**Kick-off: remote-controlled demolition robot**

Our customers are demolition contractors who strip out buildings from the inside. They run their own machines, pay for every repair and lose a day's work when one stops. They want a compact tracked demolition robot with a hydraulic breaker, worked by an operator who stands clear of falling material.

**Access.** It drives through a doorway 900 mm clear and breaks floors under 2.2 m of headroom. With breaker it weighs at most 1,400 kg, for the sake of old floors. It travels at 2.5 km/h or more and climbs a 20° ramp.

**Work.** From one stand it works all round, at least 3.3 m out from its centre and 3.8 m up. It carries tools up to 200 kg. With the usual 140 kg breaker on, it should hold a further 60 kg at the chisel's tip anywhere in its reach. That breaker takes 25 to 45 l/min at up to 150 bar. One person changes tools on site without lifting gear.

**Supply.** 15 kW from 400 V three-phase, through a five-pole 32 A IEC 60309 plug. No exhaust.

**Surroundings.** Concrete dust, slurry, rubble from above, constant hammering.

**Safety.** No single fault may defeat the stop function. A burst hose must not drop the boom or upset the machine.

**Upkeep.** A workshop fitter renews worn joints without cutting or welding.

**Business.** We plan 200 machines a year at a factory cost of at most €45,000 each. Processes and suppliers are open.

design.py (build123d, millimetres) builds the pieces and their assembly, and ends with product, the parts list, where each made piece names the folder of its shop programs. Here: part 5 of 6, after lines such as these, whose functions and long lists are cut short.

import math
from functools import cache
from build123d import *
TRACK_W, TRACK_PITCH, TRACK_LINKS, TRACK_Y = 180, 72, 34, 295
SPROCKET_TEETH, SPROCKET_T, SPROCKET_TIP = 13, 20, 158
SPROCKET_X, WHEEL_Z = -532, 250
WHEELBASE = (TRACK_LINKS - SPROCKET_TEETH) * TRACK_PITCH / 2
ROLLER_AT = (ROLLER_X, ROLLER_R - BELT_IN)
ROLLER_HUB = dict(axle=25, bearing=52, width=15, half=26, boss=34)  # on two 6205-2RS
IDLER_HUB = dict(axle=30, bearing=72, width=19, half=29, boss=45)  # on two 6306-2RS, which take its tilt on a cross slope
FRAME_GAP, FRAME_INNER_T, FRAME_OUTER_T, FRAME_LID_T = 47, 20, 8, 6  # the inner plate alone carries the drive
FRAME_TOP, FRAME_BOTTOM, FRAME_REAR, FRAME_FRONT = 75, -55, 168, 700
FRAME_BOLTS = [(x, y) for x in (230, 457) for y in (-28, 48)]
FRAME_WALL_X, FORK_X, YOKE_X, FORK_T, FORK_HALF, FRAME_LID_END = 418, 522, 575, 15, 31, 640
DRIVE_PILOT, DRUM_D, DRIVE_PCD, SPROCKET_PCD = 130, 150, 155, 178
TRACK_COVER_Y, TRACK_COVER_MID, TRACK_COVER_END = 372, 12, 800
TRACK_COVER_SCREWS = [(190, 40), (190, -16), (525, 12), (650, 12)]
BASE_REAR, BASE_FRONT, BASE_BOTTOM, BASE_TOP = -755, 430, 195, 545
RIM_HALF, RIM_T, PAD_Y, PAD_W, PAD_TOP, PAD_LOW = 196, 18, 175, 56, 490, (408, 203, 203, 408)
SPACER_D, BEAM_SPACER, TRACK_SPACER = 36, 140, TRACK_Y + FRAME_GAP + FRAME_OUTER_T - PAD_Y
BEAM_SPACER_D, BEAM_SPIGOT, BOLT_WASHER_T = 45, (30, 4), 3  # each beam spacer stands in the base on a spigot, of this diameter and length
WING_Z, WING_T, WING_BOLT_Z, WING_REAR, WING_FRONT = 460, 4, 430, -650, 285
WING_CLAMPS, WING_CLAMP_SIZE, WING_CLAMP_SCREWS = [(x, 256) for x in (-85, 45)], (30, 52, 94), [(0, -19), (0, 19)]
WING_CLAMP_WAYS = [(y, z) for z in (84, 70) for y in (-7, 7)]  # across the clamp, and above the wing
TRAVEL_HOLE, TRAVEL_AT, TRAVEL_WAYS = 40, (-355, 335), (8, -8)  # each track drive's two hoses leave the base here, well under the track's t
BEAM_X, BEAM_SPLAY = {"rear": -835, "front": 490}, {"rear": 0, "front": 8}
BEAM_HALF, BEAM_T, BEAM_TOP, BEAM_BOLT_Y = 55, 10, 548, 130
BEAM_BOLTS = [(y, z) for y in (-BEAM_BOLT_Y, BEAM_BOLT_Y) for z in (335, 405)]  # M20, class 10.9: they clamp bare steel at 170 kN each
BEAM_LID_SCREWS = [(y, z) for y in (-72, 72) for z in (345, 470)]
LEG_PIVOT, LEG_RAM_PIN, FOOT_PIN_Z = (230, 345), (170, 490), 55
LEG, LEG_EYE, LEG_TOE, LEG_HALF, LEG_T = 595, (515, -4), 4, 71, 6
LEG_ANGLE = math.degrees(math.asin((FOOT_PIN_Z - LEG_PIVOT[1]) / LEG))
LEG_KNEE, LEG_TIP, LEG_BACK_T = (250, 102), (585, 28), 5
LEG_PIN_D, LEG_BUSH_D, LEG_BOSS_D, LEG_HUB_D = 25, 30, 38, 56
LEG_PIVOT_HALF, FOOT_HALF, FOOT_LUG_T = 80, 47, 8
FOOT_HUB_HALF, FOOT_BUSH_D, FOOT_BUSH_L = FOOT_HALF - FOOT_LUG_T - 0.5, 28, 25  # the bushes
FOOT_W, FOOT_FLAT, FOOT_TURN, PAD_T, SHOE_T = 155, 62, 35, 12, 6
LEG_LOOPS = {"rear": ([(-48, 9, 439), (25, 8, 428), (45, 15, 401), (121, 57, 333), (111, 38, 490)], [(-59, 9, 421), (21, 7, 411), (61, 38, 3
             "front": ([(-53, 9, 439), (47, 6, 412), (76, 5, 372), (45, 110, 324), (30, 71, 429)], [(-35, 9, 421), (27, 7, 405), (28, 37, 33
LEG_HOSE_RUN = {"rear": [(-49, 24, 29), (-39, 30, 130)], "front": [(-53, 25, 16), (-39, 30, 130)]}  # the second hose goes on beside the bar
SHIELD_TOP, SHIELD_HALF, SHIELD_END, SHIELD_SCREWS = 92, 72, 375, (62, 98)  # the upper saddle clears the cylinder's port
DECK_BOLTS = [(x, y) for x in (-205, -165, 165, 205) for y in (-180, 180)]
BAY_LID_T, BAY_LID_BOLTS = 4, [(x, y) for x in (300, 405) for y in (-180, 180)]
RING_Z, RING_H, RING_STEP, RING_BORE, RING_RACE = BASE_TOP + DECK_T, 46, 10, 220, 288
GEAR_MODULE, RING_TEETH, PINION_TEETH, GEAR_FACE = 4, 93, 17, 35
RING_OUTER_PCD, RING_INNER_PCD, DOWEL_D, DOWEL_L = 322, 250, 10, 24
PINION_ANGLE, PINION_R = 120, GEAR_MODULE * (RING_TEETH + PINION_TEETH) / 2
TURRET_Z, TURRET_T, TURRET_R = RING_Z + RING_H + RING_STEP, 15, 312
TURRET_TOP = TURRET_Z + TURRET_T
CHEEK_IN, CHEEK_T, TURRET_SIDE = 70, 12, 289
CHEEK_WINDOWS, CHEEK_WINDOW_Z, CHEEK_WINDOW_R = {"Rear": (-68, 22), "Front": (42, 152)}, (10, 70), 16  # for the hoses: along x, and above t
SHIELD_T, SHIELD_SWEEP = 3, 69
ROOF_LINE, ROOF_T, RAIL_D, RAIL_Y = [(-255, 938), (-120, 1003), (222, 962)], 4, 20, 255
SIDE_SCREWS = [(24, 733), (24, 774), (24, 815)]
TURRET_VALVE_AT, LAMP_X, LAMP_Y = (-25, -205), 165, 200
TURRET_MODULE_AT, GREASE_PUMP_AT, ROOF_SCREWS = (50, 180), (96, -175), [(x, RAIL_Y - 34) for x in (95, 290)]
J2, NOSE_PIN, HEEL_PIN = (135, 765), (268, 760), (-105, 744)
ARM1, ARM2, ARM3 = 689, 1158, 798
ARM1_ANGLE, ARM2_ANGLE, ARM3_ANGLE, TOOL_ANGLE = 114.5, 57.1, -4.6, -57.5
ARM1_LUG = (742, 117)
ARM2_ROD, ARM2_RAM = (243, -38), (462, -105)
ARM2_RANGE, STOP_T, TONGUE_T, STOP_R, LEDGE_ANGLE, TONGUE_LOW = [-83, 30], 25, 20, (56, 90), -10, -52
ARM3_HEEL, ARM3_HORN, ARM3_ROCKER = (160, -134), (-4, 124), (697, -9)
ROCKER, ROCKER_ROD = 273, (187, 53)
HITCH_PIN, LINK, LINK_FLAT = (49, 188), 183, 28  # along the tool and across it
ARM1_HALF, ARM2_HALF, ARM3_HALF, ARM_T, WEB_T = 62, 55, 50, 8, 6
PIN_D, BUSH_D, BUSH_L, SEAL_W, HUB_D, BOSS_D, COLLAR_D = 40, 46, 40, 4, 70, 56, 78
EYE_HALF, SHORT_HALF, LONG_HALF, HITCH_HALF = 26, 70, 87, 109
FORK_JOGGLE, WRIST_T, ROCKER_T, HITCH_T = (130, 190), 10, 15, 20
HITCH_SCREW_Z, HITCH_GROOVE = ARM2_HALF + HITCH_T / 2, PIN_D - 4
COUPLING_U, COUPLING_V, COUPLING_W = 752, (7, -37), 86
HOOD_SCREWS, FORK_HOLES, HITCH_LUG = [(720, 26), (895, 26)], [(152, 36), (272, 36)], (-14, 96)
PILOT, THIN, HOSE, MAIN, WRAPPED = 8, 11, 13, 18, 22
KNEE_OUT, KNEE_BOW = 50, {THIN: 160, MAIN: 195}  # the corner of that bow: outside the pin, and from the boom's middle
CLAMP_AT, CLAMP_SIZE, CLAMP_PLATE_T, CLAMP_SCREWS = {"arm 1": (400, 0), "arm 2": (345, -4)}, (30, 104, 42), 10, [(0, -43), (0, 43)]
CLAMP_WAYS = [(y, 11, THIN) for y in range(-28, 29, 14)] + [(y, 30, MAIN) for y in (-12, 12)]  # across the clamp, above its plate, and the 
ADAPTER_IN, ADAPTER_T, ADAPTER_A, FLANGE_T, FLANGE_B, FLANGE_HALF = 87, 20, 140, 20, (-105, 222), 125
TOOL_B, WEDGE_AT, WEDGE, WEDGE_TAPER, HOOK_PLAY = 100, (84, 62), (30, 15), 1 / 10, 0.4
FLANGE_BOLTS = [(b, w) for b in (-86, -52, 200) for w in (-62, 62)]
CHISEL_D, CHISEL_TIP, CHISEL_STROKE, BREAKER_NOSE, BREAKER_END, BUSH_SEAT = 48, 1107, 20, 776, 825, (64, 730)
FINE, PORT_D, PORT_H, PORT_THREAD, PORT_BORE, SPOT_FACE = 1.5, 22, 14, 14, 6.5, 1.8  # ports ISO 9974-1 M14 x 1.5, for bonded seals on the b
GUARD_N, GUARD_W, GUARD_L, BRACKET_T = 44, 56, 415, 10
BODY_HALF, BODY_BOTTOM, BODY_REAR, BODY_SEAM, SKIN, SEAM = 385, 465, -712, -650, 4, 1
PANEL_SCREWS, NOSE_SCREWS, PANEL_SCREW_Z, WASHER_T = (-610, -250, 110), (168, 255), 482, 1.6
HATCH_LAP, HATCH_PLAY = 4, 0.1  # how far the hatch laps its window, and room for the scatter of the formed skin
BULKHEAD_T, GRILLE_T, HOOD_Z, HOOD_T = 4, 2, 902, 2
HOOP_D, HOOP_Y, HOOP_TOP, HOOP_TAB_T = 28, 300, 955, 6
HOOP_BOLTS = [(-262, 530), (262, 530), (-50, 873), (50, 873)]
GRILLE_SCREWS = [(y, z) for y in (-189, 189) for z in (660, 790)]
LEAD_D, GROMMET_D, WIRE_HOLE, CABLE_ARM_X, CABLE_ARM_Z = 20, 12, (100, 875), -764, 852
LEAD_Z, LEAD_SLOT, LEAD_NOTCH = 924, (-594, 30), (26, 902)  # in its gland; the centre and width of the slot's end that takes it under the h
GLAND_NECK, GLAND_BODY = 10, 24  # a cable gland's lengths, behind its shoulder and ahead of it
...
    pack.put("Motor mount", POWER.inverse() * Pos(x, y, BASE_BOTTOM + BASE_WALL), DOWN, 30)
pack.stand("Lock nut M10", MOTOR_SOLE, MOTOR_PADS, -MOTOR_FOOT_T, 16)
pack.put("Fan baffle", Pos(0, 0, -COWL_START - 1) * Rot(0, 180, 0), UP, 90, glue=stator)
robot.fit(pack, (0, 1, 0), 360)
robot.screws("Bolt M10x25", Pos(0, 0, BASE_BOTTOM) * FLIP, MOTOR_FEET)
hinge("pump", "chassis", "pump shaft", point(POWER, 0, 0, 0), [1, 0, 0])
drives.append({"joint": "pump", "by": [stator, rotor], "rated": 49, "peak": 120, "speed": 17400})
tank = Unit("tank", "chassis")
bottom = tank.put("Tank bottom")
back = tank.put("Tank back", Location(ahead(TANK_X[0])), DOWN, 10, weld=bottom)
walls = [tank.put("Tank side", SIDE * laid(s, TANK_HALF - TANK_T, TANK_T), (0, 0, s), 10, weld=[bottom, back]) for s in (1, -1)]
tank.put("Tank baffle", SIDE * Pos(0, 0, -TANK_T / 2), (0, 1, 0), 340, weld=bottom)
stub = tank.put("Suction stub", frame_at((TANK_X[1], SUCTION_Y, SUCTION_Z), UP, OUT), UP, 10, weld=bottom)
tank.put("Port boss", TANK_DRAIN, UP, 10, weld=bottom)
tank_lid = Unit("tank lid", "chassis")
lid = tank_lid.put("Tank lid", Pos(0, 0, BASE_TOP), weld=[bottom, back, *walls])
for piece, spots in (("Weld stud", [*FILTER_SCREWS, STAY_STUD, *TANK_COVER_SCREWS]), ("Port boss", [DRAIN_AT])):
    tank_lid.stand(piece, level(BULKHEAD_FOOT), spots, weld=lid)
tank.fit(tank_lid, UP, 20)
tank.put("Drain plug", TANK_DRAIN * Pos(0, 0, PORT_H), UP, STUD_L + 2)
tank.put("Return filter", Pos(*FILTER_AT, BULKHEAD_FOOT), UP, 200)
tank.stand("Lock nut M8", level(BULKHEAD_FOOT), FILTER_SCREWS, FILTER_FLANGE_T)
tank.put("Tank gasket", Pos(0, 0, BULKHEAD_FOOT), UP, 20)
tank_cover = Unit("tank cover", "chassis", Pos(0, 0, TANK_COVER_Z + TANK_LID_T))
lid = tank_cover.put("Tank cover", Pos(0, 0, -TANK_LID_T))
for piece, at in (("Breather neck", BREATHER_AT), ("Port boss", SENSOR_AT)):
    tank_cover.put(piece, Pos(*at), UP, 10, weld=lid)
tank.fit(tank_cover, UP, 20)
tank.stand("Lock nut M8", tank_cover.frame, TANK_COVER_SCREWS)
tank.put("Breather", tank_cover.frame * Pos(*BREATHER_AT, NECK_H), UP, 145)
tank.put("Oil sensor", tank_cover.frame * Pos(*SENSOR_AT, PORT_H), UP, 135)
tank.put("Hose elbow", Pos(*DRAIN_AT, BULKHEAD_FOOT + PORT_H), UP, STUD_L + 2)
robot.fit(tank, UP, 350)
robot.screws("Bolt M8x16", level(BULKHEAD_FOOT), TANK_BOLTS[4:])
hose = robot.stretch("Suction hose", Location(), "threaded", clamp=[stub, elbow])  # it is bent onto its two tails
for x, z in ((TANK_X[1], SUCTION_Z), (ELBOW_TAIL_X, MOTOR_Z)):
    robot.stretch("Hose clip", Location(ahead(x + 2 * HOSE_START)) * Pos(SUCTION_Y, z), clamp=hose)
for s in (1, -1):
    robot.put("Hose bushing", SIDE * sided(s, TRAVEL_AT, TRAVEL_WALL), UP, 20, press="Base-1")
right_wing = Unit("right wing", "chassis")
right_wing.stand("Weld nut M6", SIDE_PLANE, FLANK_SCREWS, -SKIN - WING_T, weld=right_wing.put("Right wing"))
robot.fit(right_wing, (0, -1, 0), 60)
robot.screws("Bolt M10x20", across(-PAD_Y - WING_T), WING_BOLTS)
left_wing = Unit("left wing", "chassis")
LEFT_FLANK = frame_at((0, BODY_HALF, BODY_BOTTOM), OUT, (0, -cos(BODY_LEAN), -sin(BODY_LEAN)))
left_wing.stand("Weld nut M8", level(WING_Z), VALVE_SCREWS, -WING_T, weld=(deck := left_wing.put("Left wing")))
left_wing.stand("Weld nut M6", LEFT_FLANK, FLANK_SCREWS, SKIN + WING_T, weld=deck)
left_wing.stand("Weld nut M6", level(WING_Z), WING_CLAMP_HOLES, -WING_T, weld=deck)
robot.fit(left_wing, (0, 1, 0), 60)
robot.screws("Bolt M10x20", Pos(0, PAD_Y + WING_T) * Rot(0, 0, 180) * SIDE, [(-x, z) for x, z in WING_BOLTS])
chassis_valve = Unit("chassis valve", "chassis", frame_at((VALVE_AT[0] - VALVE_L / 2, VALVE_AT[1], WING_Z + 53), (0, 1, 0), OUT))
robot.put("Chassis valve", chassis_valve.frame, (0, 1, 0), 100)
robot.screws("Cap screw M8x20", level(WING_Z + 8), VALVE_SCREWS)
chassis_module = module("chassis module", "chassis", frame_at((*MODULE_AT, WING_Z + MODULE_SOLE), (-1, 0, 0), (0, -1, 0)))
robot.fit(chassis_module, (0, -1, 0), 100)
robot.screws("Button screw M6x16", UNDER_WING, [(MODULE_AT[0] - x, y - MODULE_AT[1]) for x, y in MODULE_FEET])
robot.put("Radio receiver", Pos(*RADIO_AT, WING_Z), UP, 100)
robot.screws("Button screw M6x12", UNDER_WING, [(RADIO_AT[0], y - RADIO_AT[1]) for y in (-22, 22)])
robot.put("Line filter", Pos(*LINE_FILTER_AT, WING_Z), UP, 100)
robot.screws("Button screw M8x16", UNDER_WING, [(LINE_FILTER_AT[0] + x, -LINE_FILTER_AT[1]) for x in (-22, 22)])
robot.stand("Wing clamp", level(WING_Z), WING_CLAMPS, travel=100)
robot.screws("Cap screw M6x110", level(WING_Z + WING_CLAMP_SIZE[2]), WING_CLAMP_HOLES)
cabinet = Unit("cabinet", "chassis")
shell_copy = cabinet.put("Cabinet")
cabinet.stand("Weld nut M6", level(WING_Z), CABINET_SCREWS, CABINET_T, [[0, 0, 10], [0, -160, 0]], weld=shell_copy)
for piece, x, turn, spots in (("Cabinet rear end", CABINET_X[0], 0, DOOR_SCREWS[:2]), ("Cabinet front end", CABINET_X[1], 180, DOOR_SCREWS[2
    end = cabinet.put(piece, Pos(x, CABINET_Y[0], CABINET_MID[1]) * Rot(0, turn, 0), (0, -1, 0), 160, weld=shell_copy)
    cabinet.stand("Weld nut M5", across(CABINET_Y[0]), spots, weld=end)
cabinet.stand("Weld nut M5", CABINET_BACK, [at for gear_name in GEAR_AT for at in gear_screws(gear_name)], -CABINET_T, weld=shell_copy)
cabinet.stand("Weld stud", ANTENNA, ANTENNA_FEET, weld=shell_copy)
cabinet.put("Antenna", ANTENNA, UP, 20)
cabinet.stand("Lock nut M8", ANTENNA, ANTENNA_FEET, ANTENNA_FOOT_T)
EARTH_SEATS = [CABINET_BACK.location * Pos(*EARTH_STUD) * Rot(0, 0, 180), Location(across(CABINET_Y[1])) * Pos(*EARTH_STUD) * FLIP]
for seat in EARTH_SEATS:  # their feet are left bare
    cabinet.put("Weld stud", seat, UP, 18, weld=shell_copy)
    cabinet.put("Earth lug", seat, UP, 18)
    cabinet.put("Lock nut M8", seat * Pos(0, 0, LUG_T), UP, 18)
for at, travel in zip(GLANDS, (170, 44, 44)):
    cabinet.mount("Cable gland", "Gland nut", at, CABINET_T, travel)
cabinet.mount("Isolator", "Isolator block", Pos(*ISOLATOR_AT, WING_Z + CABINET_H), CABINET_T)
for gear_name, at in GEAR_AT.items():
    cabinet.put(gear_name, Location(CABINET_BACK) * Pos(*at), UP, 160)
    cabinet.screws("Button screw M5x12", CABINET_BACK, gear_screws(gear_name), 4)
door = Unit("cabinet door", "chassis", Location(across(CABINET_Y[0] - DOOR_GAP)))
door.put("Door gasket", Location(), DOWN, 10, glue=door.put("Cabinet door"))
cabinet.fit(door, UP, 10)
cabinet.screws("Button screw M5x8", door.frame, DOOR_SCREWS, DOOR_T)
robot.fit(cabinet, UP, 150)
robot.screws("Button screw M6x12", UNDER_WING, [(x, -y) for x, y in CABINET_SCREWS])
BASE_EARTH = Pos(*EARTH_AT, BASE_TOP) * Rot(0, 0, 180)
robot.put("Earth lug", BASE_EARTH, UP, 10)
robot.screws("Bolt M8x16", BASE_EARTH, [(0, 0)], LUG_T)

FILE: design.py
def track_wheel(unit, kind, at, hub, rings, body):
    """An idler or roller with its bearings and axle."""
    wheel_unit = Unit(body, unit.body, unit.frame * Pos(*at))
    wheel_copy = wheel_unit.put(kind, body=body)
    axle_copy = wheel_unit.copy(f"{kind} axle", Location())
    for s in (1, -1):
        seat = sided(s, (0, 0), hub["half"] - hub["width"])
        wheel_unit.step([wheel_unit.copy(f"{rings} outer ring", seat, body, press=wheel_copy), wheel_unit.copy(f"{rings} inner ring", seat, press=axle_copy)], (0, 0, s), 50)
        if s > 0:
            wheel_unit.step([axle_copy], DOWN, 100)
    for s in (1, -1):
        wheel_unit.put(f"{kind} collar", sided(s, (0, 0), hub["half"]), UP, 30)
    hinge(body, "chassis", body, point(wheel_unit.frame, 0, 0, 0), [0, 1, 0])
    return wheel_unit, wheel_copy

# Track units
for side_name, s in (("right", 1), ("left", -1)):
    unit = Unit(side_name + " track unit", "chassis", Pos(SPROCKET_X, -s * TRACK_Y, WHEEL_Z) * SIDE)
    inner = unit.put("Track frame inner", laid(-s, FRAME_GAP, FRAME_INNER_T))
    tubes = [unit.put("Track spacer", sided(s, at, PAD_Y - TRACK_Y), DOWN, 130, weld=inner) for at in FRAME_BOLTS]
    lids = [unit.put(piece, Pos(0, y) * Rot(-90, 0, 0), (0, 0, y), 10, weld=inner) for piece, y in (("Track frame top", FORK_HIGH), ("Track frame sole", FRAME_BOTTOM))]
    wall = unit.put("Track frame wall", Location(ahead(FRAME_WALL_X)), (0, s, 0), 100, weld=[inner, *lids])
    outer = unit.put("Track frame outer", laid(s, FRAME_GAP, FRAME_OUTER_T), (0, 0, s), 20, weld=[*tubes, *lids])
    for at in TRACK_COVER_SCREWS:
        unit.put("Cover post", sided(s, at, FRAME_GAP + FRAME_OUTER_T), UP, 10, weld=outer)

    fork = Unit(side_name + " idler fork", "chassis", unit.frame)
    yoke = fork.put("Idler fork yoke", Location(ahead(YOKE_X)))
    for k in (1, -1):
        fork.put("Idler fork blade", laid(k, FORK_HALF, FORK_T), (0, 0, k), 10, weld=yoke)
    fork.put("Track tensioner", Pos(FRAME_WALL_X + FRAME_WALL_T, TENSIONER_Y) * Location(Plane.YZ), DOWN, 20)
    idler_unit, idler = track_wheel(fork, "Idler", (WHEELBASE, 0), IDLER_HUB, "Idler", side_name + " idler")
    fork.fit(idler_unit, OUT, 200)
    for k in (1, -1):
        fork.screws("Bolt M12x30", sided(k, (WHEELBASE, 0), FORK_HALF + FORK_T), [(0, 0)])
    unit.fit(fork, OUT, 310)
    unit.put("Nut M16", Pos(FRAME_WALL_X, TENSIONER_Y) * Location(-Plane.YZ), UP, 20)
    roller_unit, roller = track_wheel(unit, "Roller", ROLLER_AT, ROLLER_HUB, "Bearing", side_name + " roller")
    unit.fit(roller_unit, (0, -1, 0), 130)
    for k, t, bolt in ((s, FRAME_OUTER_T, "Bolt M12x25"), (-s, FRAME_INNER_T, "Bolt M12x35")):
        unit.screws(bolt, sided(k, ROLLER_AT, FRAME_GAP + t), [(0, 0)])

    outward, sprocket_body = sided(s, (0, 0), 0), side_name + " sprocket"
    unit.step([case := unit.copy("Wheel drive case", outward), drum := unit.copy("Wheel drive drum", outward, sprocket_body)], (0, 0, s), 180)
    unit.screws("Cap screw M10x30", sided(-s, (0, 0), FRAME_GAP + FRAME_INNER_T), circle_of(DRIVE_PCD, 6))
    sprocket = unit.put("Sprocket", Pos(0, 0, -SPROCKET_T / 2), (0, 0, s), 100, sprocket_body)
    unit.screws("Cap screw M10x35", outward, circle_of(SPROCKET_PCD, 6), SPROCKET_T / 2, sprocket_body)
    track = unit.stretch("Track", Location(), "wound")  # it is endless, and is levered on while the tensioner is let off
    robot.fit(unit, (0, 0, s), 200)
    seat, spots = unit.frame * sided(s, (0, 0), FRAME_GAP + FRAME_OUTER_T), [(x, s * y) for x, y in FRAME_BOLTS]
    robot.stand("Washer M16", seat, spots)
    robot.screws("Bolt M16x200", seat, spots, BOLT_WASHER_T)
    face = unit.frame * sided(s, (0, TRACK_COVER_MID), TRACK_COVER_W)
    robot.put("Track cover", face, UP, 40)
    robot.put("Track hatch", face * Pos(0, 0, TRACK_COVER_T), UP, 10)
    robot.screws("Button screw M8x16", face, TRACK_COVER_HOLES[:3], TRACK_COVER_T + 2)
    robot.screws("Button screw M8x16", face, TRACK_COVER_HOLES[3:], TRACK_COVER_T)
    hinge(side_name + " track", "chassis", sprocket_body, point(unit.frame, 0, 0, 0), [0, 1, 0])
    drive(side_name + " track", [case, drum], 560, 320)
    couples.append({"follows": idler_unit.name, "drive": side_name + " track", "between": [idler, sprocket], "belt": track})
    couples.append({"follows": roller_unit.name, "drive": side_name + " track", "between": [roller, sprocket], "belt": track})


# Outriggers
LEG_RANGE, FOOT_RANGE, LEG_RAM_END, legs = [-3, 113.2], [-14, 108.6], on_link(LEG_PIVOT, LEG_ANGLE, LEG_EYE), {}
for end_name, turn in (("rear", 180), ("front", 0)):
    splay, title = BEAM_SPLAY[end_name], end_name.capitalize()
    beam = Unit(end_name + " beam", "chassis", Pos(BEAM_X[end_name], 0) * Rot(0, 0, turn))
    base_face = -abs(BEAM_X[end_name] - (BASE_FRONT if splay else BASE_REAR))
    cheeks = [beam.put(f"{title} beam inner"), beam.put(f"{title} beam outer", Location(), OUT, 10)]
    beam.put("Beam cap", Pos(0, 0, BEAM_TOP), UP, 10, weld=cheeks)
    for at in BEAM_BOLTS:
        beam.put("Beam spacer", Location(ahead(base_face)) * Pos(*at), UP, 150, weld=cheeks)
    hubs = []
    for half in beam_halves(splay):
        hubs.append(beam.put("Beam hub", half.location * Pos(*LEG_PIVOT, -BEAM_HALF), UP, 120, weld=cheeks))
        for s in (1, -1):
            beam.put("Beam boss", half.location * sided(s, LEG_RAM_PIN, LEG_EYE_HALF), UP, 40, weld=cheeks[s * half.z_dir.X > 0])
    for half, hub_copy in zip(beam_halves(splay), hubs):
        for s in (1, -1):
            beam.put("Leg bush", half.location * sided(s, LEG_PIVOT, BEAM_HALF - 1 - LEG_BUSH_L), UP, 40, press=hub_copy)
        beam.put("Grease nipple", half.location * Pos(*LEG_PIVOT) * Location(across(-LEG_HUB_D / 2)), UP, 8)
    beam.put(f"{title} beam lid", Location(), OUT, 10)
    for half in beam_halves(splay):
        s = round(half.z_dir.X)
        beam.screws("Button screw M8x12", half.location * sided(s, (0, 0), BEAM_HALF + 3), [(r, s * z) for r, z in BEAM_LID_SCREWS if r > 0])
    beam_rams = {}
    for half in beam_halves(splay):
        plane = beam.frame * half.location
        name = f"{end_name} {'left' if direction(plane, OUT)[1] > 0 else 'right'} leg"
        beam_rams[name] = cylinder(name + " cylinder", plane, LEG_RAM_PIN, LEG_RAM_END, 1, "chassis", name, [-2.5, 110.6])
        beam.fit(beam_rams[name], OUT, 120)
        beam.pin("Beam pin", plane * Pos(*LEG_RAM_PIN), BEAM_HALF, "chassis", round(half.z_dir.X))
    robot.fit(beam, OUT, 60)
    seat = beam.frame * Location(ahead(base_face + BEAM_SPACER))
    robot.stand("Washer M20", seat, BEAM_BOLTS)
    robot.screws("Bolt M20x180", seat, BEAM_BOLTS, BOLT_WASHER_T)

    for half, (name, ram) in zip(beam_halves(splay), beam_rams.items()):
        plane = beam.frame * half.location
        leg = Unit(name, name, plane * Pos(*LEG_PIVOT) * Rot(0, 0, LEG_ANGLE))
        belly = leg.put("Leg belly", Pos(*LEG_BELLY[0]) * Rot(0, 0, heading(*LEG_BELLY)) * Rot(-90, 0, 0))
        sides = [leg.put("Leg side", Pos(0, 0, s * LEG_HALF) * Rot(0, s * LEG_TOE, 0) * laid(s, 0, LEG_T), (0, 0, s), 10, weld=belly) for s in (1, -1)]
        back = leg.put("Leg back", Pos(*LEG_KNEE) * Rot(0, 0, heading(LEG_KNEE, LEG_TIP)) * Pos(0, LEG_BACK_RISE) * Rot(-90, 0, 0), UP, 10, weld=sides)
        ankle = leg.put("Foot hub", Pos(LEG, 0, -FOOT_HUB_HALF), UP, 90, weld=sides)
        for s, plate in zip((1, -1), sides):
            leg.put("Leg pivot boss", sided(s, (0, 0), BEAM_HALF + 0.5), UP, 30, weld=plate)
            leg.put("Leg rod boss", sided(s, LEG_EYE, LEG_EYE_HALF), UP, 30, weld=plate)
        for s in (1, -1):
            leg.put("Foot bush", sided(s, (LEG, 0), FOOT_HUB_HALF - 2 - FOOT_BUSH_L), UP, 30, press=ankle)
        foot = Unit(name + " foot", name[:-3] + "foot", plane * Pos(*polar(LEG, LEG_ANGLE, LEG_PIVOT)))
        shoe = foot.put("Foot shoe")
        for s in (1, -1):
            foot.put("Foot lug", laid(s, FOOT_HALF - FOOT_LUG_T, FOOT_LUG_T), (0, 1, 0), 10, weld=shoe)
        foot.put("Foot pad", Location(), (0, -1, 0), 40)
        for end in SOLE_ENDS:
            foot.step([foot.copy("Pad sleeve", end.location * Pos(*at, -PAD_T)) for at in SOLE_SCREWS], UP, 16, foot.frame * end.location)
            foot.screws("Bolt M6x20", end, SOLE_SCREWS, SLEEVE_L - PAD_T)
        leg.fit(foot, (0, -1, 0), 80)
        leg.pin("Foot pin", foot.frame, FOOT_HALF, foot.body)
        hinge(name, "chassis", name, point(leg.frame, 0, 0, 0), direction(plane, UP), LEG_RANGE, holds_by=RAM_HELD)
        hinge(foot.body, name, foot.body, point(foot.frame, 0, 0, 0), direction(plane, UP), FOOT_RANGE, holds_by="load", after={name: 30})  # it swings freely until the ground sets it
        stops.extend({"joint": foot.body, "at": at, "between": [shoe, plate]} for at, plate in zip(FOOT_RANGE, (sides[0], back)))
        outward = round(half.z_dir.X)
        robot.fit(leg, (*polar(1, heading(LEG_RAM_PIN, LEG_RAM_END) - LEG_ANGLE), 0), 560)
        robot.pin("Leg pivot pin", leg.frame, LEG_PIVOT_HALF, name, outward)
        robot.pin("Foot pin", leg.frame * Pos(*LEG_EYE), FOOT_HALF, name, outward)
        robot.put("Leg shield", ram.frame, OUT, 110, ram.body)
        robot.screws("Button screw M6x12", ram.frame * Location(ahead(SHIELD_TOP)), [(y, c) for c in SHIELD_SCREWS for y in LEG_SADDLE_SCREWS], body=ram.body)
        drive(ram.name, ram.by, 56000, 60)
        legs[name] = ram

# Slew
robot.put("Slew deck", Pos(0, 0, BASE_TOP), UP, 30)
robot.screws("Bolt M12x35", level(RING_Z), DECK_BOLTS)
robot.put("Bay lid", Pos(0, 0, BASE_TOP), UP, 30)
robot.screws("Bolt M8x16", level(BASE_TOP + BAY_LID_T), BAY_LID_BOLTS)
slewing = Unit("slew ring", "chassis")
slewing.step([slew_ring := slewing.copy("Slew ring outer", Pos(0, 0, RING_Z)), inner_ring := slewing.copy("Slew ring inner", Pos(0, 0, RING_Z), "turret")], UP, 0)
slewing.stand("Dowel", Pos(0, 0, RING_Z + DOWEL_L / 2) * FLIP, RING_OUTER_DOWELS, press=slew_ring)
slewing.stand("Dowel", level(TURRET_Z - DOWEL_L / 2), RING_INNER_DOWELS, body="turret", press=inner_ring)
robot.fit(slewing, UP, 60)
robot.screws("Cap screw M12x50", level(RING_Z + RING_H - 12), RING_OUTER_BOLTS)
robot.step([robot.copy("Swivel housing", Pos(0, 0, RING_Z)), robot.copy("Swivel spindle", Pos(0, 0, RING_Z), "turret")], UP, 130)
robot.screws("Cap screw M8x25", level(RING_Z + 10), SWIVEL_SCREWS)

turret = Unit("turret", "turret")
floor = turret.put("Turret plate", Pos(0, 0, TURRET_Z))
cheeks = [turret.put("Turret cheek", SIDE * laid(s, CHEEK_IN, CHEEK_T), (0, 1, 0), 10, weld=floor) for s in (1, -1)]
for x in (-180, 196):
    turret.put("Turret tie", Location(ahead(x)), (0, 1, 0), 20, weld=[floor, *cheeks])
for s, cheek in zip((1, -1), cheeks):
    turret.put("Fork boss", SIDE * sided(s, J2, 0), UP, 20, weld=cheek)
    for at in (HEEL_PIN, NOSE_PIN):
        turret.put("Turret boss", SIDE * sided(s, at, 0), UP, 62, weld=cheek)
turret.put("Turret skirt", Location(), UP, 10, weld=floor)
turret.put("Gear guard", Location(), DOWN, 10, weld=floor)
turret.put("Pinion guard", Pos(*PINION_AT), DOWN, 60, weld=floor)
turret_module = module("turret module", "turret", frame_at((*TURRET_MODULE_AT, TURRET_TOP + MODULE_SOLE), OUT, (0, 1, 0)))
for s, title in ((1, "Right"), (-1, "Left")):
    post = turret.put("Roof post", SIDE * laid(s, TURRET_SIDE - POST_T, POST_T), (0, 1, 0), 10, weld=floor)
    shelf = turret.put("Lamp shelf", Pos(0, 0, SHELF_Z + 3) * sided(-s, (0, 0), -3), OUT, 200, weld=post)
    rail = turret.put(f"{title} rail", Location(), UP, 380, weld=[floor, shelf])
    for x, y in ROOF_SCREWS:
        turret.put("Roof tab", ROOF_FACE.location * Pos(x, -s * y, -RAIL_D / 2) * Rot(0, 0, 90 + 90 * s), UP, 20, weld=rail)
turret.fit(turret_module, None, [[0, 0, 4], [0, -40, 0], [-30, 0, 0], [0, 0, 400]])
turret.screws("Button screw M6x25", Pos(0, 0, TURRET_Z) * FLIP, [(TURRET_MODULE_AT[0] + x, -TURRET_MODULE_AT[1] - y) for x, y in MODULE_FEET])
robot.fit(turret, UP, 120)
UNDER_HEEL = [at for at in RING_INNER_BOLTS if abs(at[0] - HEEL_PIN[0]) < BOSS_D / 2 and EYE_HALF < abs(at[1]) < CHEEK_IN]  # these two slide in under the heel's bosses
robot.screws("Bolt M12x35", level(TURRET_TOP), UNDER_HEEL, body="turret", travel=[[0, 0, 39], [60, 0, 0], [0, 0, 200]])
robot.screws("Bolt M12x35", level(TURRET_TOP), [at for at in RING_INNER_BOLTS if at not in UNDER_HEEL], body="turret", travel=200)
robot.put("Access plug", Pos(*ACCESS_AT, TURRET_TOP), UP, 20, "turret")
for s, cheek in zip((1, -1), cheeks):
    for which in CHEEK_WINDOWS:
        robot.stretch(f"{which} cheek grommet", SIDE * laid(s, CHEEK_IN, CHEEK_T), "threaded", "turret", glue=cheek)  # bonded round the window's edge
hinge("slew", "chassis", "turret", [0, 0, TURRET_Z], [0, 0, 1])

# Boom
J3 = polar(ARM1, ARM1_ANGLE, J2)
J4 = polar(ARM2, ARM2_ANGLE, J3)
J5 = polar(ARM3, ARM3_ANGLE, J4)
ROCKER_PIN, LINK_PIN = on_link(J4, ARM3_ANGLE, ARM3_ROCKER), on_link(J5, TOOL_ANGLE, HITCH_PIN)
SPAN = math.dist(ROCKER_PIN, LINK_PIN)
ROCKER_ANGLE = heading(ROCKER_PIN, LINK_PIN) + math.degrees(math.acos((ROCKER ** 2 + SPAN ** 2 - LINK ** 2) / (2 * ROCKER * SPAN)))
ROCKER_TOP = polar(ROCKER, ROCKER_ANGLE, ROCKER_PIN)


def link(name, origin, angle):
    return Unit(name, name, SIDE * Pos(*origin) * Rot(0, 0, angle))


def arm_box(arm, title, half, webs, hubs, bosses, liner=None):
    """Welds an arm: one side, its webs, the other side, then the bosses and hubs. liner: a plate inside each side, its place and its thickness."""
    far = arm.put(f"{title} side", laid(-1, half - ARM_T, ARM_T))
    inside = [arm.put(f"{title} {web_name}", Location(), UP, 10, weld=far) for web_name in webs]
    if liner:
        piece, at, t = liner
        arm.put(piece, Pos(*at) * laid(-1, half - ARM_T - t, t), UP, 2 * half, weld=far)
        lined = Unit(arm.name + " side", arm.body, arm.frame)
        near = lined.put(f"{title} side", laid(1, half - ARM_T, ARM_T), weld=inside)
        lined.put(piece, Pos(*at) * laid(1, half - ARM_T - t, t), DOWN, 10, weld=near)
        arm.fit(lined, UP, t + 10)
    else:
        near = arm.put(f"{title} side", laid(1, half - ARM_T, ARM_T), UP, 10, weld=inside)
    for piece, at in bosses:
        for s, plate in ((1, near), (-1, far)):
            arm.put(piece, sided(s, at, 0), UP, 50, weld=plate)
    return {1: near, -1: far}, [arm.put(piece, Pos(*at) * Rot(0, 0, nipple), UP, 140, weld=[near, far]) for piece, at, nipple in hubs]


arm1, arm2, arm3 = link("arm 1", J2, ARM1_ANGLE), link("arm 2", J3, ARM2_ANGLE), link("arm 3", J4, ARM3_ANGLE)
ARM1_HUBS = [("Wide hub", (0, 0), 180), ("Wide hub", (ARM1, 0), -20)]
ARM3_HUBS = [("Narrow hub", (0, 0), 180), ("Narrow hub", ARM3_ROCKER, -90), ("Narrow hub", (ARM3, 0), -90)]
for arm, title, half, webs, hubs, *more in ((arm1, "Arm 1", ARM1_HALF, ("front", "back"), ARM1_HUBS, [("Lug boss", ARM1_LUG)], ("Arm 1 stop", (ARM1, 0), STOP_T)),
                                            (arm3, "Arm 3", ARM3_HALF, ("top", "floor"), ARM3_HUBS, [("Heel boss", ARM3_HEEL), ("Horn boss", ARM3_HORN)])):
    for hub_copy, (piece, at, nipple) in zip(arm_box(arm, title, half, webs, hubs, *more)[1], hubs):
        arm.bushes(hub_copy, at, (CHEEK_IN if piece == "Wide hub" else ARM2_HALF) - 1, nipple)
joins.extend([*pair, "weld"] for pair in (("Arm 1 back-1", "Arm 1 front-1"), ("Wide hub-1", "Arm 1 front-1"), ("Wide hub-1", "Arm 1 back-1")))

plates = arm_box(arm2, "Arm 2", ARM2_HALF, ("top", "floor"), [], [("Belly boss", ARM2_RAM)], ("Arm 2 tongue", (0, 0), TONGUE_T))[0]
anvil = arm2.put("Arm 2 anvil", Location(), (-1, 0, 0), 20, weld=["Arm 2 tongue-1", "Arm 2 tongue-2"])
for s, title in ((1, "right"), (-1, "left")):
    fork_plate = arm2.put(f"Arm 2 {title} fork", Location(), (0, 0, s), 10, weld=[plates[s], anvil])
    wrist = arm2.put("Arm 2 wrist plate", laid(s, ARM2_HALF, WRIST_T), (0, 0, s), 10, weld=plates[s])
    arm2.put("Fork boss", sided(s, (0, 0), 0), UP, 20, weld=fork_plate)
    arm2.put("Rod boss", sided(s, ARM2_ROD, 0), UP, 50, weld=[fork_plate, f"Arm 2 tongue-{1 + (s > 0)}"])
    arm2.put("Wrist boss", sided(s, (ARM2, 0), 0), UP, 20, weld=wrist)
    arm2.put("Coupling bracket", frame_at((COUPLING_U - 3 + 3 * s, 0, s * ARM2_HALF), (0, 0, s), (-s, 0, 0)), OUT, 10, weld=plates[s])
for s in (1, -1):
    middle = (sum(u for u, _ in HOOD_SCREWS) / 2, HOOD_SCREWS[0][1])
    seat = Pos(*middle, s * ARM2_HALF) * Rot(0, 90 - 90 * s, 0)
    arm2.put("Coupling hood", seat, (0, 1, 0), 60)
    arm2.screws("Button screw M8x12", seat, [(u - middle[0], 0) for u, _ in HOOD_SCREWS], 3, travel=100)
    for v in COUPLING_V if s > 0 else COUPLING_V[:1]:
        arm2.mount("Hose coupling", "Bulkhead nut", frame_at((COUPLING_U, v, s * COUPLING_W), UP, OUT), 6, 100)

for arm, title, half in ((arm1, "Arm 1", ARM1_HALF), (arm2, "Arm 2", ARM2_HALF)):
    arm.clamp = sided(-1, CLAMP_AT[arm.name], half + CLAMP_PLATE_T)
    arm.put("Clamp plate", arm.clamp * Pos(0, 0, -CLAMP_PLATE_T), UP, 10, weld=f"{title} side-1")
    arm.put("Hose clamp", arm.clamp, UP, 10)
    arm.screws("Bolt M8x50", arm.clamp, CLAMP_SCREWS, CLAMP_SIZE[2])

robot.fit(arm1, OUT, 150)
robot.pin("Long pin", arm1.frame, LONG_HALF, "turret")
robot.fit(arm2, OUT, 150)
robot.pin("Long pin", arm2.frame, LONG_HALF, "arm 2")
robot.fit(arm3, OUT, 150)
robot.pin("Short pin", arm3.frame, SHORT_HALF, "arm 2")
hinge("arm 1", "turret", "arm 1", point(arm1.frame, 0, 0, 0), ACROSS, [-75, 25.5], holds_by=RAM_HELD)
hinge("arm 2", "arm 1", "arm 2", point(arm2.frame, 0, 0, 0), ACROSS, ARM2_RANGE, holds_by=RAM_HELD)
stops.extend({"joint": "arm 2", "at": at, "between": [anvil, "Arm 1 stop-1"]} for at in ARM2_RANGE)
hinge("arm 3", "arm 2", "arm 3", point(arm3.frame, 0, 0, 0), ACROSS, [-40, 66], holds_by=RAM_HELD)

rocker, push_link, tool = link("rocker", ROCKER_PIN, ROCKER_ANGLE), link("push link", ROCKER_TOP, heading(ROCKER_TOP, LINK_PIN)), link("tool", J5, TOOL_ANGLE)

RAM_PINS = {"cylinder 1": (HEEL_PIN, on_link(J2, ARM1_ANGLE, ARM1_LUG), 1, "turret", "arm 1", [-67, 30]),
            "cylinder 2": (NOSE_PIN, on_link(J3, ARM2_ANGLE, ARM2_ROD), -1, "turret", "arm 2", [-84, 29]),
            "cylinder 3": (on_link(J3, ARM2_ANGLE, ARM2_RAM), on_link(J4, ARM3_ANGLE, ARM3_HEEL), -1, "arm 2", "arm 3", [-1, 8]),
            "cylinder 4": (on_link(J4, ARM3_ANGLE, ARM3_HORN), on_link(ROCKER_PIN, ROCKER_ANGLE, ROCKER_ROD), 1, "arm 3", "rocker", [-8, 2])}
rams = {name: cylinder(name, SIDE, *sizes) for name, sizes in RAM_PINS.items()}
for name, (base, end, _, on, to, _) in list(RAM_PINS.items())[:3]:
    robot.fit(rams[name], (1, 0, 1.2) if name == "cylinder 1" else OUT, 200)
    robot.pin("Long pin" if on == "turret" else "Short pin", SIDE * Pos(*base), LONG_HALF if on == "turret" else SHORT_HALF, on,
              travel=[[0, -180, 0], [60, 0, 0], [0, -240, 0]] if base == HEEL_PIN else None)
    robot.pin("Short pin", SIDE * Pos(*end), SHORT_HALF, to)

rocker_plates = {}
for s in (1, -1):
    half_rocker = Unit(f"rocker {'right' if s > 0 else 'left'}", "rocker", rocker.frame)
    rocker_plates[s] = half_rocker.put("Rocker", laid(s, ARM2_HALF, ROCKER_T))
    half_rocker.put("Horn boss", sided(s, ROCKER_ROD, 0), DOWN, 10, weld=rocker_plates[s])
    robot.fit(half_rocker, (0, 0, s), 60)
robot.pin("Short pin", rocker.frame, SHORT_HALF, "rocker", grips=rocker_plates)

tilt, guard = rams["cylinder 4"], Unit("rod guard", "cylinder 4 rod", rams["cylinder 4"].frame * Pos(0, 0, rams["cylinder 4"].length))
guard.put("Middle guard", Location(), OUT, 80, weld=guard.put("Inner guard"))
tilt.fit(guard, OUT, 100)
tilt.screws("Button screw M6x12", Pos(0, 0, tilt.length) * Location(ahead(GUARD_N + 3)), [(y, BRACKET_Z) for y in BRACKET_SCREWS], body=tilt.rod)
tilt.put("Outer guard", Location(), OUT, 120)
tilt.screws("Button screw M6x12", ahead(GUARD_N + 11), [(y, SADDLE_Z) for y in SADDLE_SCREWS])
robot.fit(tilt, OUT, 200)
robot.pin("Horn pin", SIDE * Pos(*RAM_PINS["cylinder 4"][0]), ARM2_HALF, "arm 3")
robot.pin("Short pin", SIDE * Pos(*RAM_PINS["cylinder 4"][1]), SHORT_HALF, "rocker", grips=rocker_plates)

bar = push_link.put("Link bar")
LINK_HUBS = [((0, 0), 180), ((LINK, 0), 0)]
for hub_copy, (at, nipple) in zip([push_link.put("Link hub", Pos(*at) * Rot(0, 0, nipple), OUT, 10, weld=bar) for at, nipple in LINK_HUBS], LINK_HUBS):
    push_link.bushes(hub_copy, at, ARM2_HALF - 1, nipple)
robot.fit(push_link, (0, 1, 0), 150)
robot.pin("Short pin", push_link.frame, SHORT_HALF, "rocker", grips=rocker_plates)

hitch = Unit("hitch", "tool", tool.frame)
tie = hitch.put("Hitch tie", Pos(*polar(math.hypot(*HITCH_PIN) / 2, HITCH_ANGLE)) * Rot(0, 0, HITCH_ANGLE) * Pos(0, -14) * Rot(90, 0, 0))
for s in (1, -1):
    cheek = hitch.put("Hitch cheek", laid(s, ARM2_HALF, HITCH_T), (0, 0, s), 10, weld=tie)
    for at in ((0, 0), HITCH_PIN):
        hitch.put("Hitch collar", sided(s, at, ARM2_HALF + HITCH_T), UP, 10, weld=cheek)
for s in (1, -1):
    hitch.put("Washer M10", lug := sided(s, HITCH_LUG, ARM2_HALF + HITCH_T), UP, 10)
    hitch.screws("Bolt M10x20", lug, [(0, 0)], 2.5)
robot.fit(hitch, OUT, 200)

breaker = Unit("breaker", "tool", tool.frame)
seat = breaker.put("Adapter plate", Location(ahead(ADAPTER_A)))
for s, title in ((1, "Right"), (-1, "Left")):
    breaker.put(f"{title} hook", laid(s, ADAPTER_IN, ADAPTER_T), (-1, 0, 0), 10, weld=seat)
breaker.step([hammer := breaker.copy("Breaker", Location()), chisel := breaker.copy("Chisel", Pos(0, TOOL_B), "chisel")], OUT, 20)
breaker.put("Chisel bush", Pos(0, TOOL_B), OUT, 400, press=hammer)
breaker.put("Accumulator cover", ACCUMULATOR.location, UP, 10)
breaker.screws("Cap screw M10x30", ACCUMULATOR, ACCUMULATOR_SCREWS, 16)
breaker.screws("Bolt M16x45", ahead(BREAKER_A + 25), FLANGE_BOLTS)
robot.fit(breaker, OUT, 260)
for x, y, angle in HITCH_SCREWS:
    robot.put("Hitch pin", tool.frame * Pos(x, y), UP, 2 * HITCH_HALF + 6, "tool")
    for s in (1, -1):
        robot.screws("Set screw M10x16", tool.frame * Location(set_screw_plane(x, y, angle, s * HITCH_SCREW_Z)), [(0, 0)], HITCH_GROOVE / 2 + 16, "tool")
WEDGE_FRAME = tool.frame * Pos(WEDGE_AT[0], WEDGE_AT[1] - WEDGE[1] / 2) * Rot(-90, 0, 0)
robot.put("Wedge", WEDGE_FRAME, (0, 1, 0), 260, "tool")
robot.put("Linch pin", WEDGE_FRAME * Pos(*WEDGE_HOLES[0], WEDGE[1]), UP, 45, "tool", snap="Wedge-1")
hinge("tool tilt", "arm 3", "tool", point(tool.frame, 0, 0, 0), ACROSS, [-58, 101], holds_by=RAM_HELD)
hinge("rocker", "arm 3", "rocker", point(rocker.frame, 0, 0, 0), ACROSS, [-38, 80], holds_by=RAM_HELD)
hinge("push link", "rocker", "push link", point(push_link.frame, 0, 0, 0), ACROSS, [-40, 2], holds_by=RAM_HELD)
loops.append({"between": ["push link", "tool"], "at": point(tool.frame, *HITCH_PIN, 0), "axis": ACROSS})
joints.append({"name": "chisel", "type": "slide", "on": "tool", "moves": "chisel", "at": point(tool.frame, BREAKER_END, TOOL_B, 0), "axis": direction(tool.frame, OUT), "range": [0, CHISEL_STROKE]})
stops.extend({"joint": "chisel", "at": at, "between": [chisel, hammer]} for at in (0, CHISEL_STROKE))
rams["cylinder 1"].slide["after"] = {"cylinder 2": -100}  # with cylinder 2 further out, arm 2 comes to its stop before cylinder 1 ends its stroke
for name, newtons in zip(rams, (60000, 62000, 62000, 37000)):  # the first and the last lift by pulling
    drive(name, rams[name].by, newtons, 110)
drives.append({"joint": "chisel", "by": [hammer, chisel], "rated": 9000, "peak": 9000, "speed": 900})  # the breaker's piston strikes the chisel, and the work pushes it back

# What stands on the turret
turret_valve = Unit("turret valve", "turret", Pos(*TURRET_VALVE_AT, TURRET_TOP))
robot.put("Turret valve", turret_valve.frame, None, [[0, 0, 14], [0, 48, 0], [0, 0, 380]], "turret")
robot.screws("Cap screw M8x20", level(TURRET_TOP + 8), [(TURRET_VALVE_AT[0] + x, TURRET_VALVE_AT[1] + y) for x, y in TURRET_VALVE_FEET], body="turret", travel=380)
robot.put("Grease pump", Pos(*GREASE_PUMP_AT, TURRET_TOP), UP, 380, "turret")
robot.screws("Cap screw M8x20", level(TURRET_TOP + 6), [(GREASE_PUMP_AT[0] + x, GREASE_PUMP_AT[1] + y) for x, y in GREASE_PUMP_FEET], body="turret")

slewer = Unit("slew drive", "turret", Pos(*PINION_AT, TURRET_TOP) * Rot(0, 0, PINION_ANGLE))
slewer.step([slew_motor := slewer.copy("Slew motor", Location()), slew_shaft := slewer.copy("Slew motor shaft", Location(), "pinion")], UP, 0)
pinion = slewer.put("Slew pinion", Pos(0, 0, -SLEW_SHAFT_L), DOWN, 40, "pinion")
slewer.put("Leg pin cap", Pos(0, 0, PINION_RECESS[1] - SLEW_SHAFT_L) * FLIP, UP, 10, "pinion")
slewer.screws("Bolt M8x16", Pos(0, 0, PINION_RECESS[1] - SLEW_SHAFT_L - 4) * FLIP, [(0, 0)], body="pinion")
robot.fit(slewer, None, [[0, 0, 70], [3, -3, 0], [0, 0, 400]])
robot.screws("Cap screw M12x30", level(TURRET_TOP + 14), SLEW_MOTOR_BOLTS, body="turret", travel=380)
hinge("pinion", "turret", "pinion", [*PINION_AT, PINION_Z], [0, 0, 1])
couples.append({"follows": "pinion", "drive": "slew", "ratio": RING_TEETH / PINION_TEETH, "between": [pinion, slew_ring]})
drives.append({"joint": "slew", "by": [slew_motor, slew_shaft], "rated": 2000, "peak": 2250, "speed": 36, "brake": True})  # at 170 bar, and at the relief valves' 190

for s, title in ((1, "Right"), (-1, "Left")):
    at = Pos(LAMP_X, -s * LAMP_Y, SHELF_Z + 6)
    robot.step([lamp := robot.copy("Work lamp", at, "turret"), robot.copy("Lamp lens", at, "turret", glue=lamp)], OUT, 100)
    robot.screws("Button screw M8x16", at * Pos(0, 0, -6) * FLIP, [(0, 0)], body="turret")
    robot.put(f"{title} roof", Location(), UP, 10, "turret")
    robot.screws("Button screw M8x12", ROOF_FACE, [(x, -s * y) for x, y in ROOF_SCREWS], ROOF_T, "turret")
shield = Unit("turret shield", "turret")
rolled = shield.put("Turret shield")
for s in (1, -1):
    shield.put("Shield side", SIDE * laid(s, TURRET_SIDE, SHIELD_T), OUT, 10, weld=rolled)
for s in (1, -1):
    for at in SPARE_HOLES:
        shield.put("Blanking plug", SIDE * sided(s, at, TURRET_SIDE + SHIELD_T), UP, 18)
robot.fit(shield, (-1, 0, 0), 200)
for s in (1, -1):
    robot.screws("Button screw M6x12", SIDE * sided(s, (0, 0), TURRET_SIDE + SHIELD_T), [(x, s * z) for x, z in SIDE_SCREWS], body="turret")

# Cooler, covers and cable arm
tail = Unit("tail", "chassis")
bulkhead, inner_face = tail.put("Bulkhead"), ahead(BULKHEAD_X + BULKHEAD_T)
for piece, spots in (("Weld nut M8", HOOP_BOLTS), ("Weld nut M6", GRILLE_SCREWS), ("Weld stud", COOLER_SCREWS)):
    tail.stand(piece, inner_face, spots, weld=bulkhead)
tail.stand("Weld nut M6", level(HOOD_Z), HOOD_TOP_SCREWS, -BULKHEAD_T, weld=bulkhead)
for title in ("Right", "Left"):
    tail.put(f"{title} gusset", Location(), OUT, 20, weld=bulkhead)
tail.put("Gland plate", Location(ahead(GLAND_X - GLAND_PLATE_T)), (0, 1, 0), 20, weld=bulkhead)
tail.mount("Cable gland", "Gland nut", Location(ahead(GLAND_X)) * Pos(0, LEAD_Z), GLAND_PLATE_T)
tail.put("Oil cooler", inner_face.location * Pos(0, COOLER_Z), UP, 120)
tail.stand("Lock nut M8", inner_face, COOLER_SCREWS, COOLER_FLANGE_T)
robot.fit(tail, UP, 450)
robot.screws("Bolt M8x20", level(BULKHEAD_FOOT + BULKHEAD_T), TANK_BOLTS[:2], travel=400)
robot.screws("Bolt M8x20", level(BULKHEAD_FOOT + GUSSET_T), TANK_BOLTS[2:4], travel=400)
TAIL_FACE = Pos(BODY_REAR, 0) * Rot(0, 0, 180) * Location(Plane.YZ)
robot.put("Rear cover", Location(), None, [[-4, 0, 0], [0, 0, 480]])
robot.stretch("Grommet", Location(ahead(BODY_REAR)) * Pos(*WIRE_HOLE), "threaded")  # grommets are squeezed into their holes
grille = Unit("grille", "chassis", TAIL_FACE)
grille.stand("Weld nut M6", level(GRILLE_T), GRILLE_PLATE_SCREWS, -GRILLE_T, weld=grille.put("Grille"))
grille.put("Grille plate", Pos(0, 0, GRILLE_T), UP, 10)
grille.screws("Button screw M6x10", level(GRILLE_T + GRILLE_PLATE_T), GRILLE_PLATE_SCREWS)
robot.fit(grille, UP, 200)
robot.screws("Button screw M6x16", TAIL_FACE, GRILLE_SCREWS, GRILLE_T)
hoop = Unit("hoop", "chassis")
tube_copy = hoop.put("Hoop")
for y, z in HOOP_BOLTS[:2]:
    hoop.put("Hoop foot", TAIL_FACE * Pos(y, z) * Rot(0, 0, 180 * (y < 0)), DOWN, 10, weld=tube_copy)
head = hoop.put("Hoop head", TAIL_FACE, DOWN, 10, weld=tube_copy)
ARM_PIVOT = Pos(CABLE_ARM_X, 0, CABLE_ARM_Z + CABLE_LUG_T + 6)
hoop.put("Cable arm lug", ARM_PIVOT * Pos(0, 0, -CABLE_LUG_T), (-1, 0, 0), 10, weld=head)
for end, corner in (HOOP_PATH[:2], HOOP_PATH[:1:-1]):
    hoop.put("Tube plug", Location(Plane(end, OUT, Vector(corner) - Vector(end))), DOWN, 20, press=tube_copy)
hoop.stretch("Window grommet", TAIL_FACE, "threaded")
robot.fit(hoop, None, [[-10, 0, 0], [0, 0, 500]])
robot.screws("Bolt M8x20", TAIL_FACE, HOOP_BOLTS, HOOP_TAB_T, travel=[[-22, 0, 0], [0, 0, 40], [-300, 0, 0]])

cable_arm = Unit("cable arm", "cable arm", ARM_PIVOT * Pos(0, 0, 2.5))
pivot = cable_arm.put("Cable arm hub")
blades = [cable_arm.put("Cable arm blade", SIDE * laid(s, 12, 4), (0, 0, s), 10, weld=pivot) for s in (1, -1)]
ARM_TIP = Pos(CABLE_CLAMP_AT[0], 0, CABLE_CLAMP_AT[1]) * Rot(0, -CABLE_CLAMP_TILT, 0)
for at in (ARM_TIP, Pos(-150, 0, 26) * FLIP):
    tie = cable_arm.put("Cable arm tie", at, UP, 10, weld=blades)
    cable_arm.put("Weld nut M8", at * FLIP, UP, 7, weld=tie)
CLAMP_SEAT = ARM_TIP * Pos(0, 0, 4)
cable_arm.put("Cable clamp", CLAMP_SEAT, UP, 14)
cable_arm.put("Status lamp", Pos(-150, 0, 22) * FLIP, UP, 14)
washer = robot.put("Friction washer", ARM_PIVOT, (-1, 0, 0), 40)
robot.fit(cable_arm, (-1, 0, 0), 60)
robot.screws("Cap screw M12x60", ARM_PIVOT, [(0, 0)], 2.5 + CABLE_HUB_SEAT, travel=76, lock="")
robot.stand("Lock nut M12", ARM_PIVOT, [(0, 0)], -CABLE_LUG_T, 20)  # locks the bolt where it sets the friction
hinge("cable arm", "chassis", "cable arm", point(ARM_PIVOT, 0, 0, 0), [0, 0, 1], [-88, 88], holds_by=[washer, pivot])
stops.extend({"joint": "cable arm", "at": at, "between": [blade, tube_copy]} for at, blade in zip((88, -88), blades))
PLUG_AT = (-1228, 0, 672)
robot.put("Mains plug", Pos(*PLUG_AT), DOWN, 20, "cable arm")

robot.put("Nose cover", Location(), UP, 200)
for s, title in ((1, "Right"), (-1, "Left")):
    flank = Location(SIDE_PLANE) if s > 0 else LEFT_FLANK
    cover = Unit(title.lower() + " cover", "chassis")
    upper = cover.put(f"{title} cover")
    lower = cover.put("Side panel", flank * laid(s, -SKIN, SKIN), (0, 0, s), 10)
    cover.put("Cover strip", flank * laid(s, -2 * SKIN, SKIN), (0, 0, -s), 10, glue=[upper, lower])
    if s > 0:
        cover.put("Hatch insert", LATCH, DOWN, 10, press=upper)
        cover.put("Switch hatch", LATCH * Pos(0, 0, HATCH_PLAY), (0, -0.5, 1), 30)
        cover.put("Hatch latch", LATCH * Pos(0, 0, HATCH_PLAY + SKIN), UP, 16)
    robot.fit(cover, (0, -s, 0), 220)
    robot.step([robot.copy("Washer M6", flank * sided(s, at, 0)) for at in FLANK_SCREWS], (0, 0, s), 10, flank)
    robot.screws("Button screw M6x16", flank * sided(s, (0, 0), WASHER_T), [(x, s * y) for x, y in FLANK_SCREWS])
stay = Unit("hood stay", "chassis")
stay.stand("Weld nut M6", HOOD_FACE, [(STAY_SCREW, 0)], -STAY_T, 8, weld=stay.put("Hood stay"))
robot.fit(stay, UP, 20)
robot.stand("Lock nut M8", level(BULKHEAD_FOOT), [STAY_STUD], STAY_T)
hood = Unit("hood", "chassis")
hood_sheet = hood.put("Hood")
hood.mount("Stop button", "Bulkhead nut", Pos(*STOP_AT, HOOD_Z + HOOD_T), HOOD_T)
hood.stretch("Lead grommet", Pos(0, 0, HOOD_Z), "threaded", glue=hood_sheet)  # an open strip, bonded round the slot's edge
robot.fit(hood, UP, 60)
robot.screws("Button screw M6x12", level(HOOD_Z + HOOD_T), HOOD_TOP_SCREWS)
robot.screws("Button screw M6x12", HOOD_FACE, [(STAY_SCREW, 0)], HOOD_T)

order.extend(robot.steps)


# ---------------------------------------------------------------- cables and hoses

BEND = 3.6  # from an outlet to the nearest corner, in diameters
EARTH_WIRE = "#b7c42a plastic"


def outlet(unit, at, way):
    """Where a cable leaves a part, in a unit's frame."""
    return unit.body, Vector(point(unit.frame, *at)), Vector(direction(unit.frame, way))


def cable(d, start, *way, sweep=7, finish="black rubber"):
    """Lays a cable between two outlets round the corners of its way; the corners after a unit lie in its frame and move with it."""
    *way, end = way
    unit, corners = Unit("", start[0]), [(start[0], start[1] + start[2] * BEND * d)]
    for item in way:
        if isinstance(item, Unit):
            unit = item
        else:
            corners.append((unit.body, Vector(point(unit.frame, *item))))
    corners = [start[:2], *corners, (end[0], end[1] + end[2] * BEND * d), end[:2]] if way else [start[:2], end[:2]]
    legs = [b[1] - a[1] for a, b in zip(corners, corners[1:])]
    halves = [0, *(tan(a.get_angle(b) / 2) for a, b in zip(legs, legs[1:])), 0]
    through = [(*start[:2], start[2])]
    for k, (body, corner) in enumerate(corners[1:-1], 1):
        radius = min(sweep * d, *(legs[j].length / (halves[j] + halves[j + 1] + 1e-9) for j in (k - 1, k)))
        before, after = legs[k - 1].normalized(), legs[k].normalized()
        apex = corner + (after - before) / (after + before).length * radius * (math.hypot(1, halves[k]) - 1) / (halves[k] + 1e-9)
        bend = [(body, corner - before * radius * halves[k], before), (body, apex, before + after), (body, corner + after * radius * halves[k], after)]
        for spot in bend if halves[k] > 0.4 else bend[::2]:
            if min((spot[1] - other).length for other in (through[-1][1], end[1])) > d / 2:
                through.append(spot)
    through.append((*end[:2], -end[2]))
    return {"d": d, "finish": finish, "through": [[body, [round(v, 2) for v in at], [round(v, 4) for v in along.normalized()]] for body, at, along in through]}


def spliced(*runs):
    """One cable of several runs; between them it lies straight in a grip."""
    return runs[0] | {"through": [spot for run in runs for spot in run["through"]]}


def clamp_mouth(end):
    return outlet(cable_arm, point(CLAMP_SEAT, end * CABLE_CLAMP_L / 2, 0, CABLE_CLAMP_AXIS), direction(CLAMP_SEAT, (end, 0, 0)))


def work_port(valve, section, side):
    return outlet(valve, (side * VALVE_PORT[0], VALVE_PORT[1], VALVE_SECTIONS[section]), (0, 1, 0))


def ram_port(ram, k):
    return outlet(ram, point(ram.ports[k], ELBOW_L, 0, PORT_H + ELBOW_H), direction(ram.ports[k], OUT))


def clamped(arm, k):
    """The straight run of a hose through a way of an arm's clamp."""
    y, z, d = CLAMP_WAYS[k]
    ends = (CLAMP_SIZE[0] / 2, CLAMP_SIZE[0] / 2 + 1.5 * d)
    return arm, *(point(arm.clamp, x, y, z) for x in (-ends[1], -ends[0], *ends))


def round_knee(k):
    """A hose's way through both clamps."""
    y, _, d = CLAMP_WAYS[k]
    half = (ARM1_ANGLE - ARM2_ANGLE) / 2
    return *clamped(arm1, k), (*polar(KNEE_OUT - y / cos(half), 90 - half, (ARM1, 0)), -KNEE_BOW[d]), *clamped(arm2, k)


def under_pinion(k):
    """A front leg's hose runs straight through both clamps on the left wing."""
    (y, z), ((rear, middle), (front, _)), end = WING_CLAMP_WAYS[k], WING_CLAMPS, WING_CLAMP_SIZE[0] / 2
    return [(x, middle + y, WING_Z + z) for x in (rear - end - 2 * THIN, rear - end, front + end, front + end + 2 * THIN)]


def to_leg(ram, k):
    """A leg's hose comes through the base's end wall and hangs in a loop between the beam's cheeks. The leg takes the loop up as it stows, so nothing slides in the wall."""
    end, side = ram.name.split()[0], 1 if "left" in ram.name else -1
    face, outward = (BASE_FRONT, 1) if end == "front" else (BASE_REAR, -1)
    beside = [ram, *((x, side * y, z) for x, y, z in LEG_HOSE_RUN[end])] if k else []
    return *((face + outward * x, side * y, z) for x, y, z in LEG_LOOPS[end][k]), *beside, ram_port(ram, k)


def through_bushing(side, k):
    """A travel hose comes down inside the base, and goes out through its bushing to the drive, between the base and the track frame."""
    x, z = TRAVEL_AT[0], TRAVEL_AT[1] + TRAVEL_WAYS[k]
    return *((x, side * y, z) for y in (100 - 18 * k, 150, 163, 217)), travel_port(side, (55, 20)[k])


def socket(box, use):
    return outlet(box, (MODULE_SOCKETS[use][0], -MODULE[1] / 2 - SOCKET_L, SOCKET_Z), (0, -1, 0))


def pigtail(box, use):
    """The wires from a module's socket to its header on the board."""
    x, header, _ = MODULE_SOCKETS[use]
    return cable(4, outlet(box, (x + math.copysign(4, header - x), MODULE_WALL - MODULE[1] / 2, 36), (0, 1, 0)), outlet(box, (header, HEADER_Y, 22), UP))


def terminal(name, side, x, y):
    return outlet(robot, (GEAR_AT[name][0] + x, y, GEAR_AT[name][1] + side * GEAR_SIZE[name][1] / 2), (0, 0, side))


def earth_lug(seat):
    return outlet(Unit("", "chassis", seat), (LUG_L, 0, 4), OUT)


def swivel_port(angle):
    return outlet(robot, (*polar(60, angle), RING_Z - 36), (*polar(1, angle), 0))


def travel_port(side, angle):
    x, z = polar(56, angle, (SPROCKET_X, WHEEL_Z))
    return outlet(robot, (x, side * (TRACK_Y - 102), z), (cos(angle), 0, sin(angle)))


def coupling_end(v, side, end):
    return outlet(arm2, (COUPLING_U + (185 if end > 0 else -95), COUPLING_V[v], side * COUPLING_W), (end, 0, 0))


def breaker_port(k):
    return outlet(tool, BREAKER_PORTS[k].origin, BREAKER_PORTS[k].z_dir)


BACK, LEFT, RIGHT = (-1, 0, 0), (0, 1, 0), (0, -1, 0)
cylinder1, cylinder2, cylinder3, cylinder4 = rams.values()
rear_right, rear_left, front_left, front_right = legs.values()

# Rails: 400 V three-phase, 27 A, from the plug through the isolator, the circuit breaker, the contactor and the soft starter to the motor;
# earth from the plug to the cabinet's own stud, and from there to the motor and to the base;
# 24 V, 20 A, from the power supply to the chassis module, and from a 7.5 A fuse there through the slip ring to the turret module.
# In each module a 2 A fuse feeds the logic, the sensors, the lamps and the stop loop, and 7.5 A fuses the fan's output and the safe rail; the other outputs limit their own current.
# The stop loop has two channels, each through a contact of its own in the radio's safety relay and in the stop button, and through a way of its own in the slip ring.
# Channel 1 switches 24 V to the coil of relay K1 in each module, channel 2 switches 0 V to K2; a short between them blows the 2 A fuse, and drops both.
# The relays' contacts lie in series and alone feed the safe rail: the twelve solenoids of each valve, the dump valve and the contactor's coil (on the turret, the grease pump).
# So the button or the radio stops the motor, drops the pressure and centres every spool, whatever the controllers do, and with either channel stuck.
# The relays are force-guided, and each controller reads their break contacts: it switches nothing on until it has seen both drop, at power-up and after every stop.
# The radio's antenna stands on the cabinet's roof, under the plastic cover, and a coaxial lead joins it to the receiver.
# The chassis module also drives the status lamp and the fan and reads the oil sensor; the turret module drives the work lamps and reads the two pressure sensors.
# Without pressure the checks in the valve sections lock the cylinders, and spring brakes the tracks and the slew; if a hose fails, its burst valve shuts.
# Oil: tank, pump, pressure filter, chassis valve, swivel, turret valve, and back through the cooler and the return filter. Both valves signal their load to the pump.
# Hoses that cross a joint have slack for its whole range and for their shortening under pressure: cylinder 4's snake inside arm 2, and the grease loop bows out sideways
# The mains lead is gripped at the cable arm's tip, on the bulkhead and at the cabinet. Between the first two, 430 mm arch freely over the arm and its pivot:
# a swing only bends them, to six diameters' radius at the stops, and nothing slides.
cables = [
    spliced(cable(LEAD_D, outlet(cable_arm, (PLUG_AT[0] - CABLE_ARM_X, 0, PLUG_AT[2] - CABLE_ARM_Z - CABLE_LUG_T - 8.5), UP), cable_arm, clamp_mouth(-1), finish="#b9bcbf plastic"),
            cable(LEAD_D, clamp_mouth(1), outlet(robot, (GLAND_X - GLAND_NECK, 0, LEAD_Z), BACK)),
            cable(LEAD_D, outlet(robot, (GLAND_X + GLAND_BODY, 0, LEAD_Z), OUT), (-568, 0, 790), (-550, -88, 674),
                  outlet(robot, (ISOLATOR_AT[0], ISOLATOR_AT[1] + ISOLATOR_BLOCK[0] / 2, MAINS_GLAND_AT[1]), LEFT))),  # mains lead
    cable(8, outlet(robot, (ISOLATOR_AT[0] - ISOLATOR_BLOCK[0] / 2, ISOLATOR_AT[1], 676), BACK), (-633, -309, 634), (-618, -279, 491),
          terminal("Circuit breaker", -1, 0, -245)),  # circuit breaker
    cable(8, terminal("Circuit breaker", 1, -20, -245), (-582, -245, 650), terminal("Contactor", 1, -16, -245)),  # contactor
    cable(6, outlet(robot, (ISOLATOR_AT[0] + ISOLATOR_BLOCK[0] / 2, ISOLATOR_AT[1] + 14, 680), OUT), (-474, -249, 676), earth_lug(EARTH_SEATS[0]), finish=EARTH_WIRE),  # earth
    cable(6, outlet(robot, (EARTH_STUD[0], CABINET_Y[1] - CABINET_T - 16, EARTH_STUD[1]), RIGHT), (-395, -255, EARTH_STUD[1]),
          terminal("Soft starter", 1, 25, -265), finish=EARTH_WIRE),  # earth for the motor
    cable(6, earth_lug(EARTH_SEATS[1]), (-338, -178, 602), earth_lug(BASE_EARTH), finish=EARTH_WIRE),  # earth for the base
    cable(8, terminal("Contactor", -1, 0, -250), (-452, -245, 469), terminal("Soft starter", -1, 0, -250)),  # soft starter
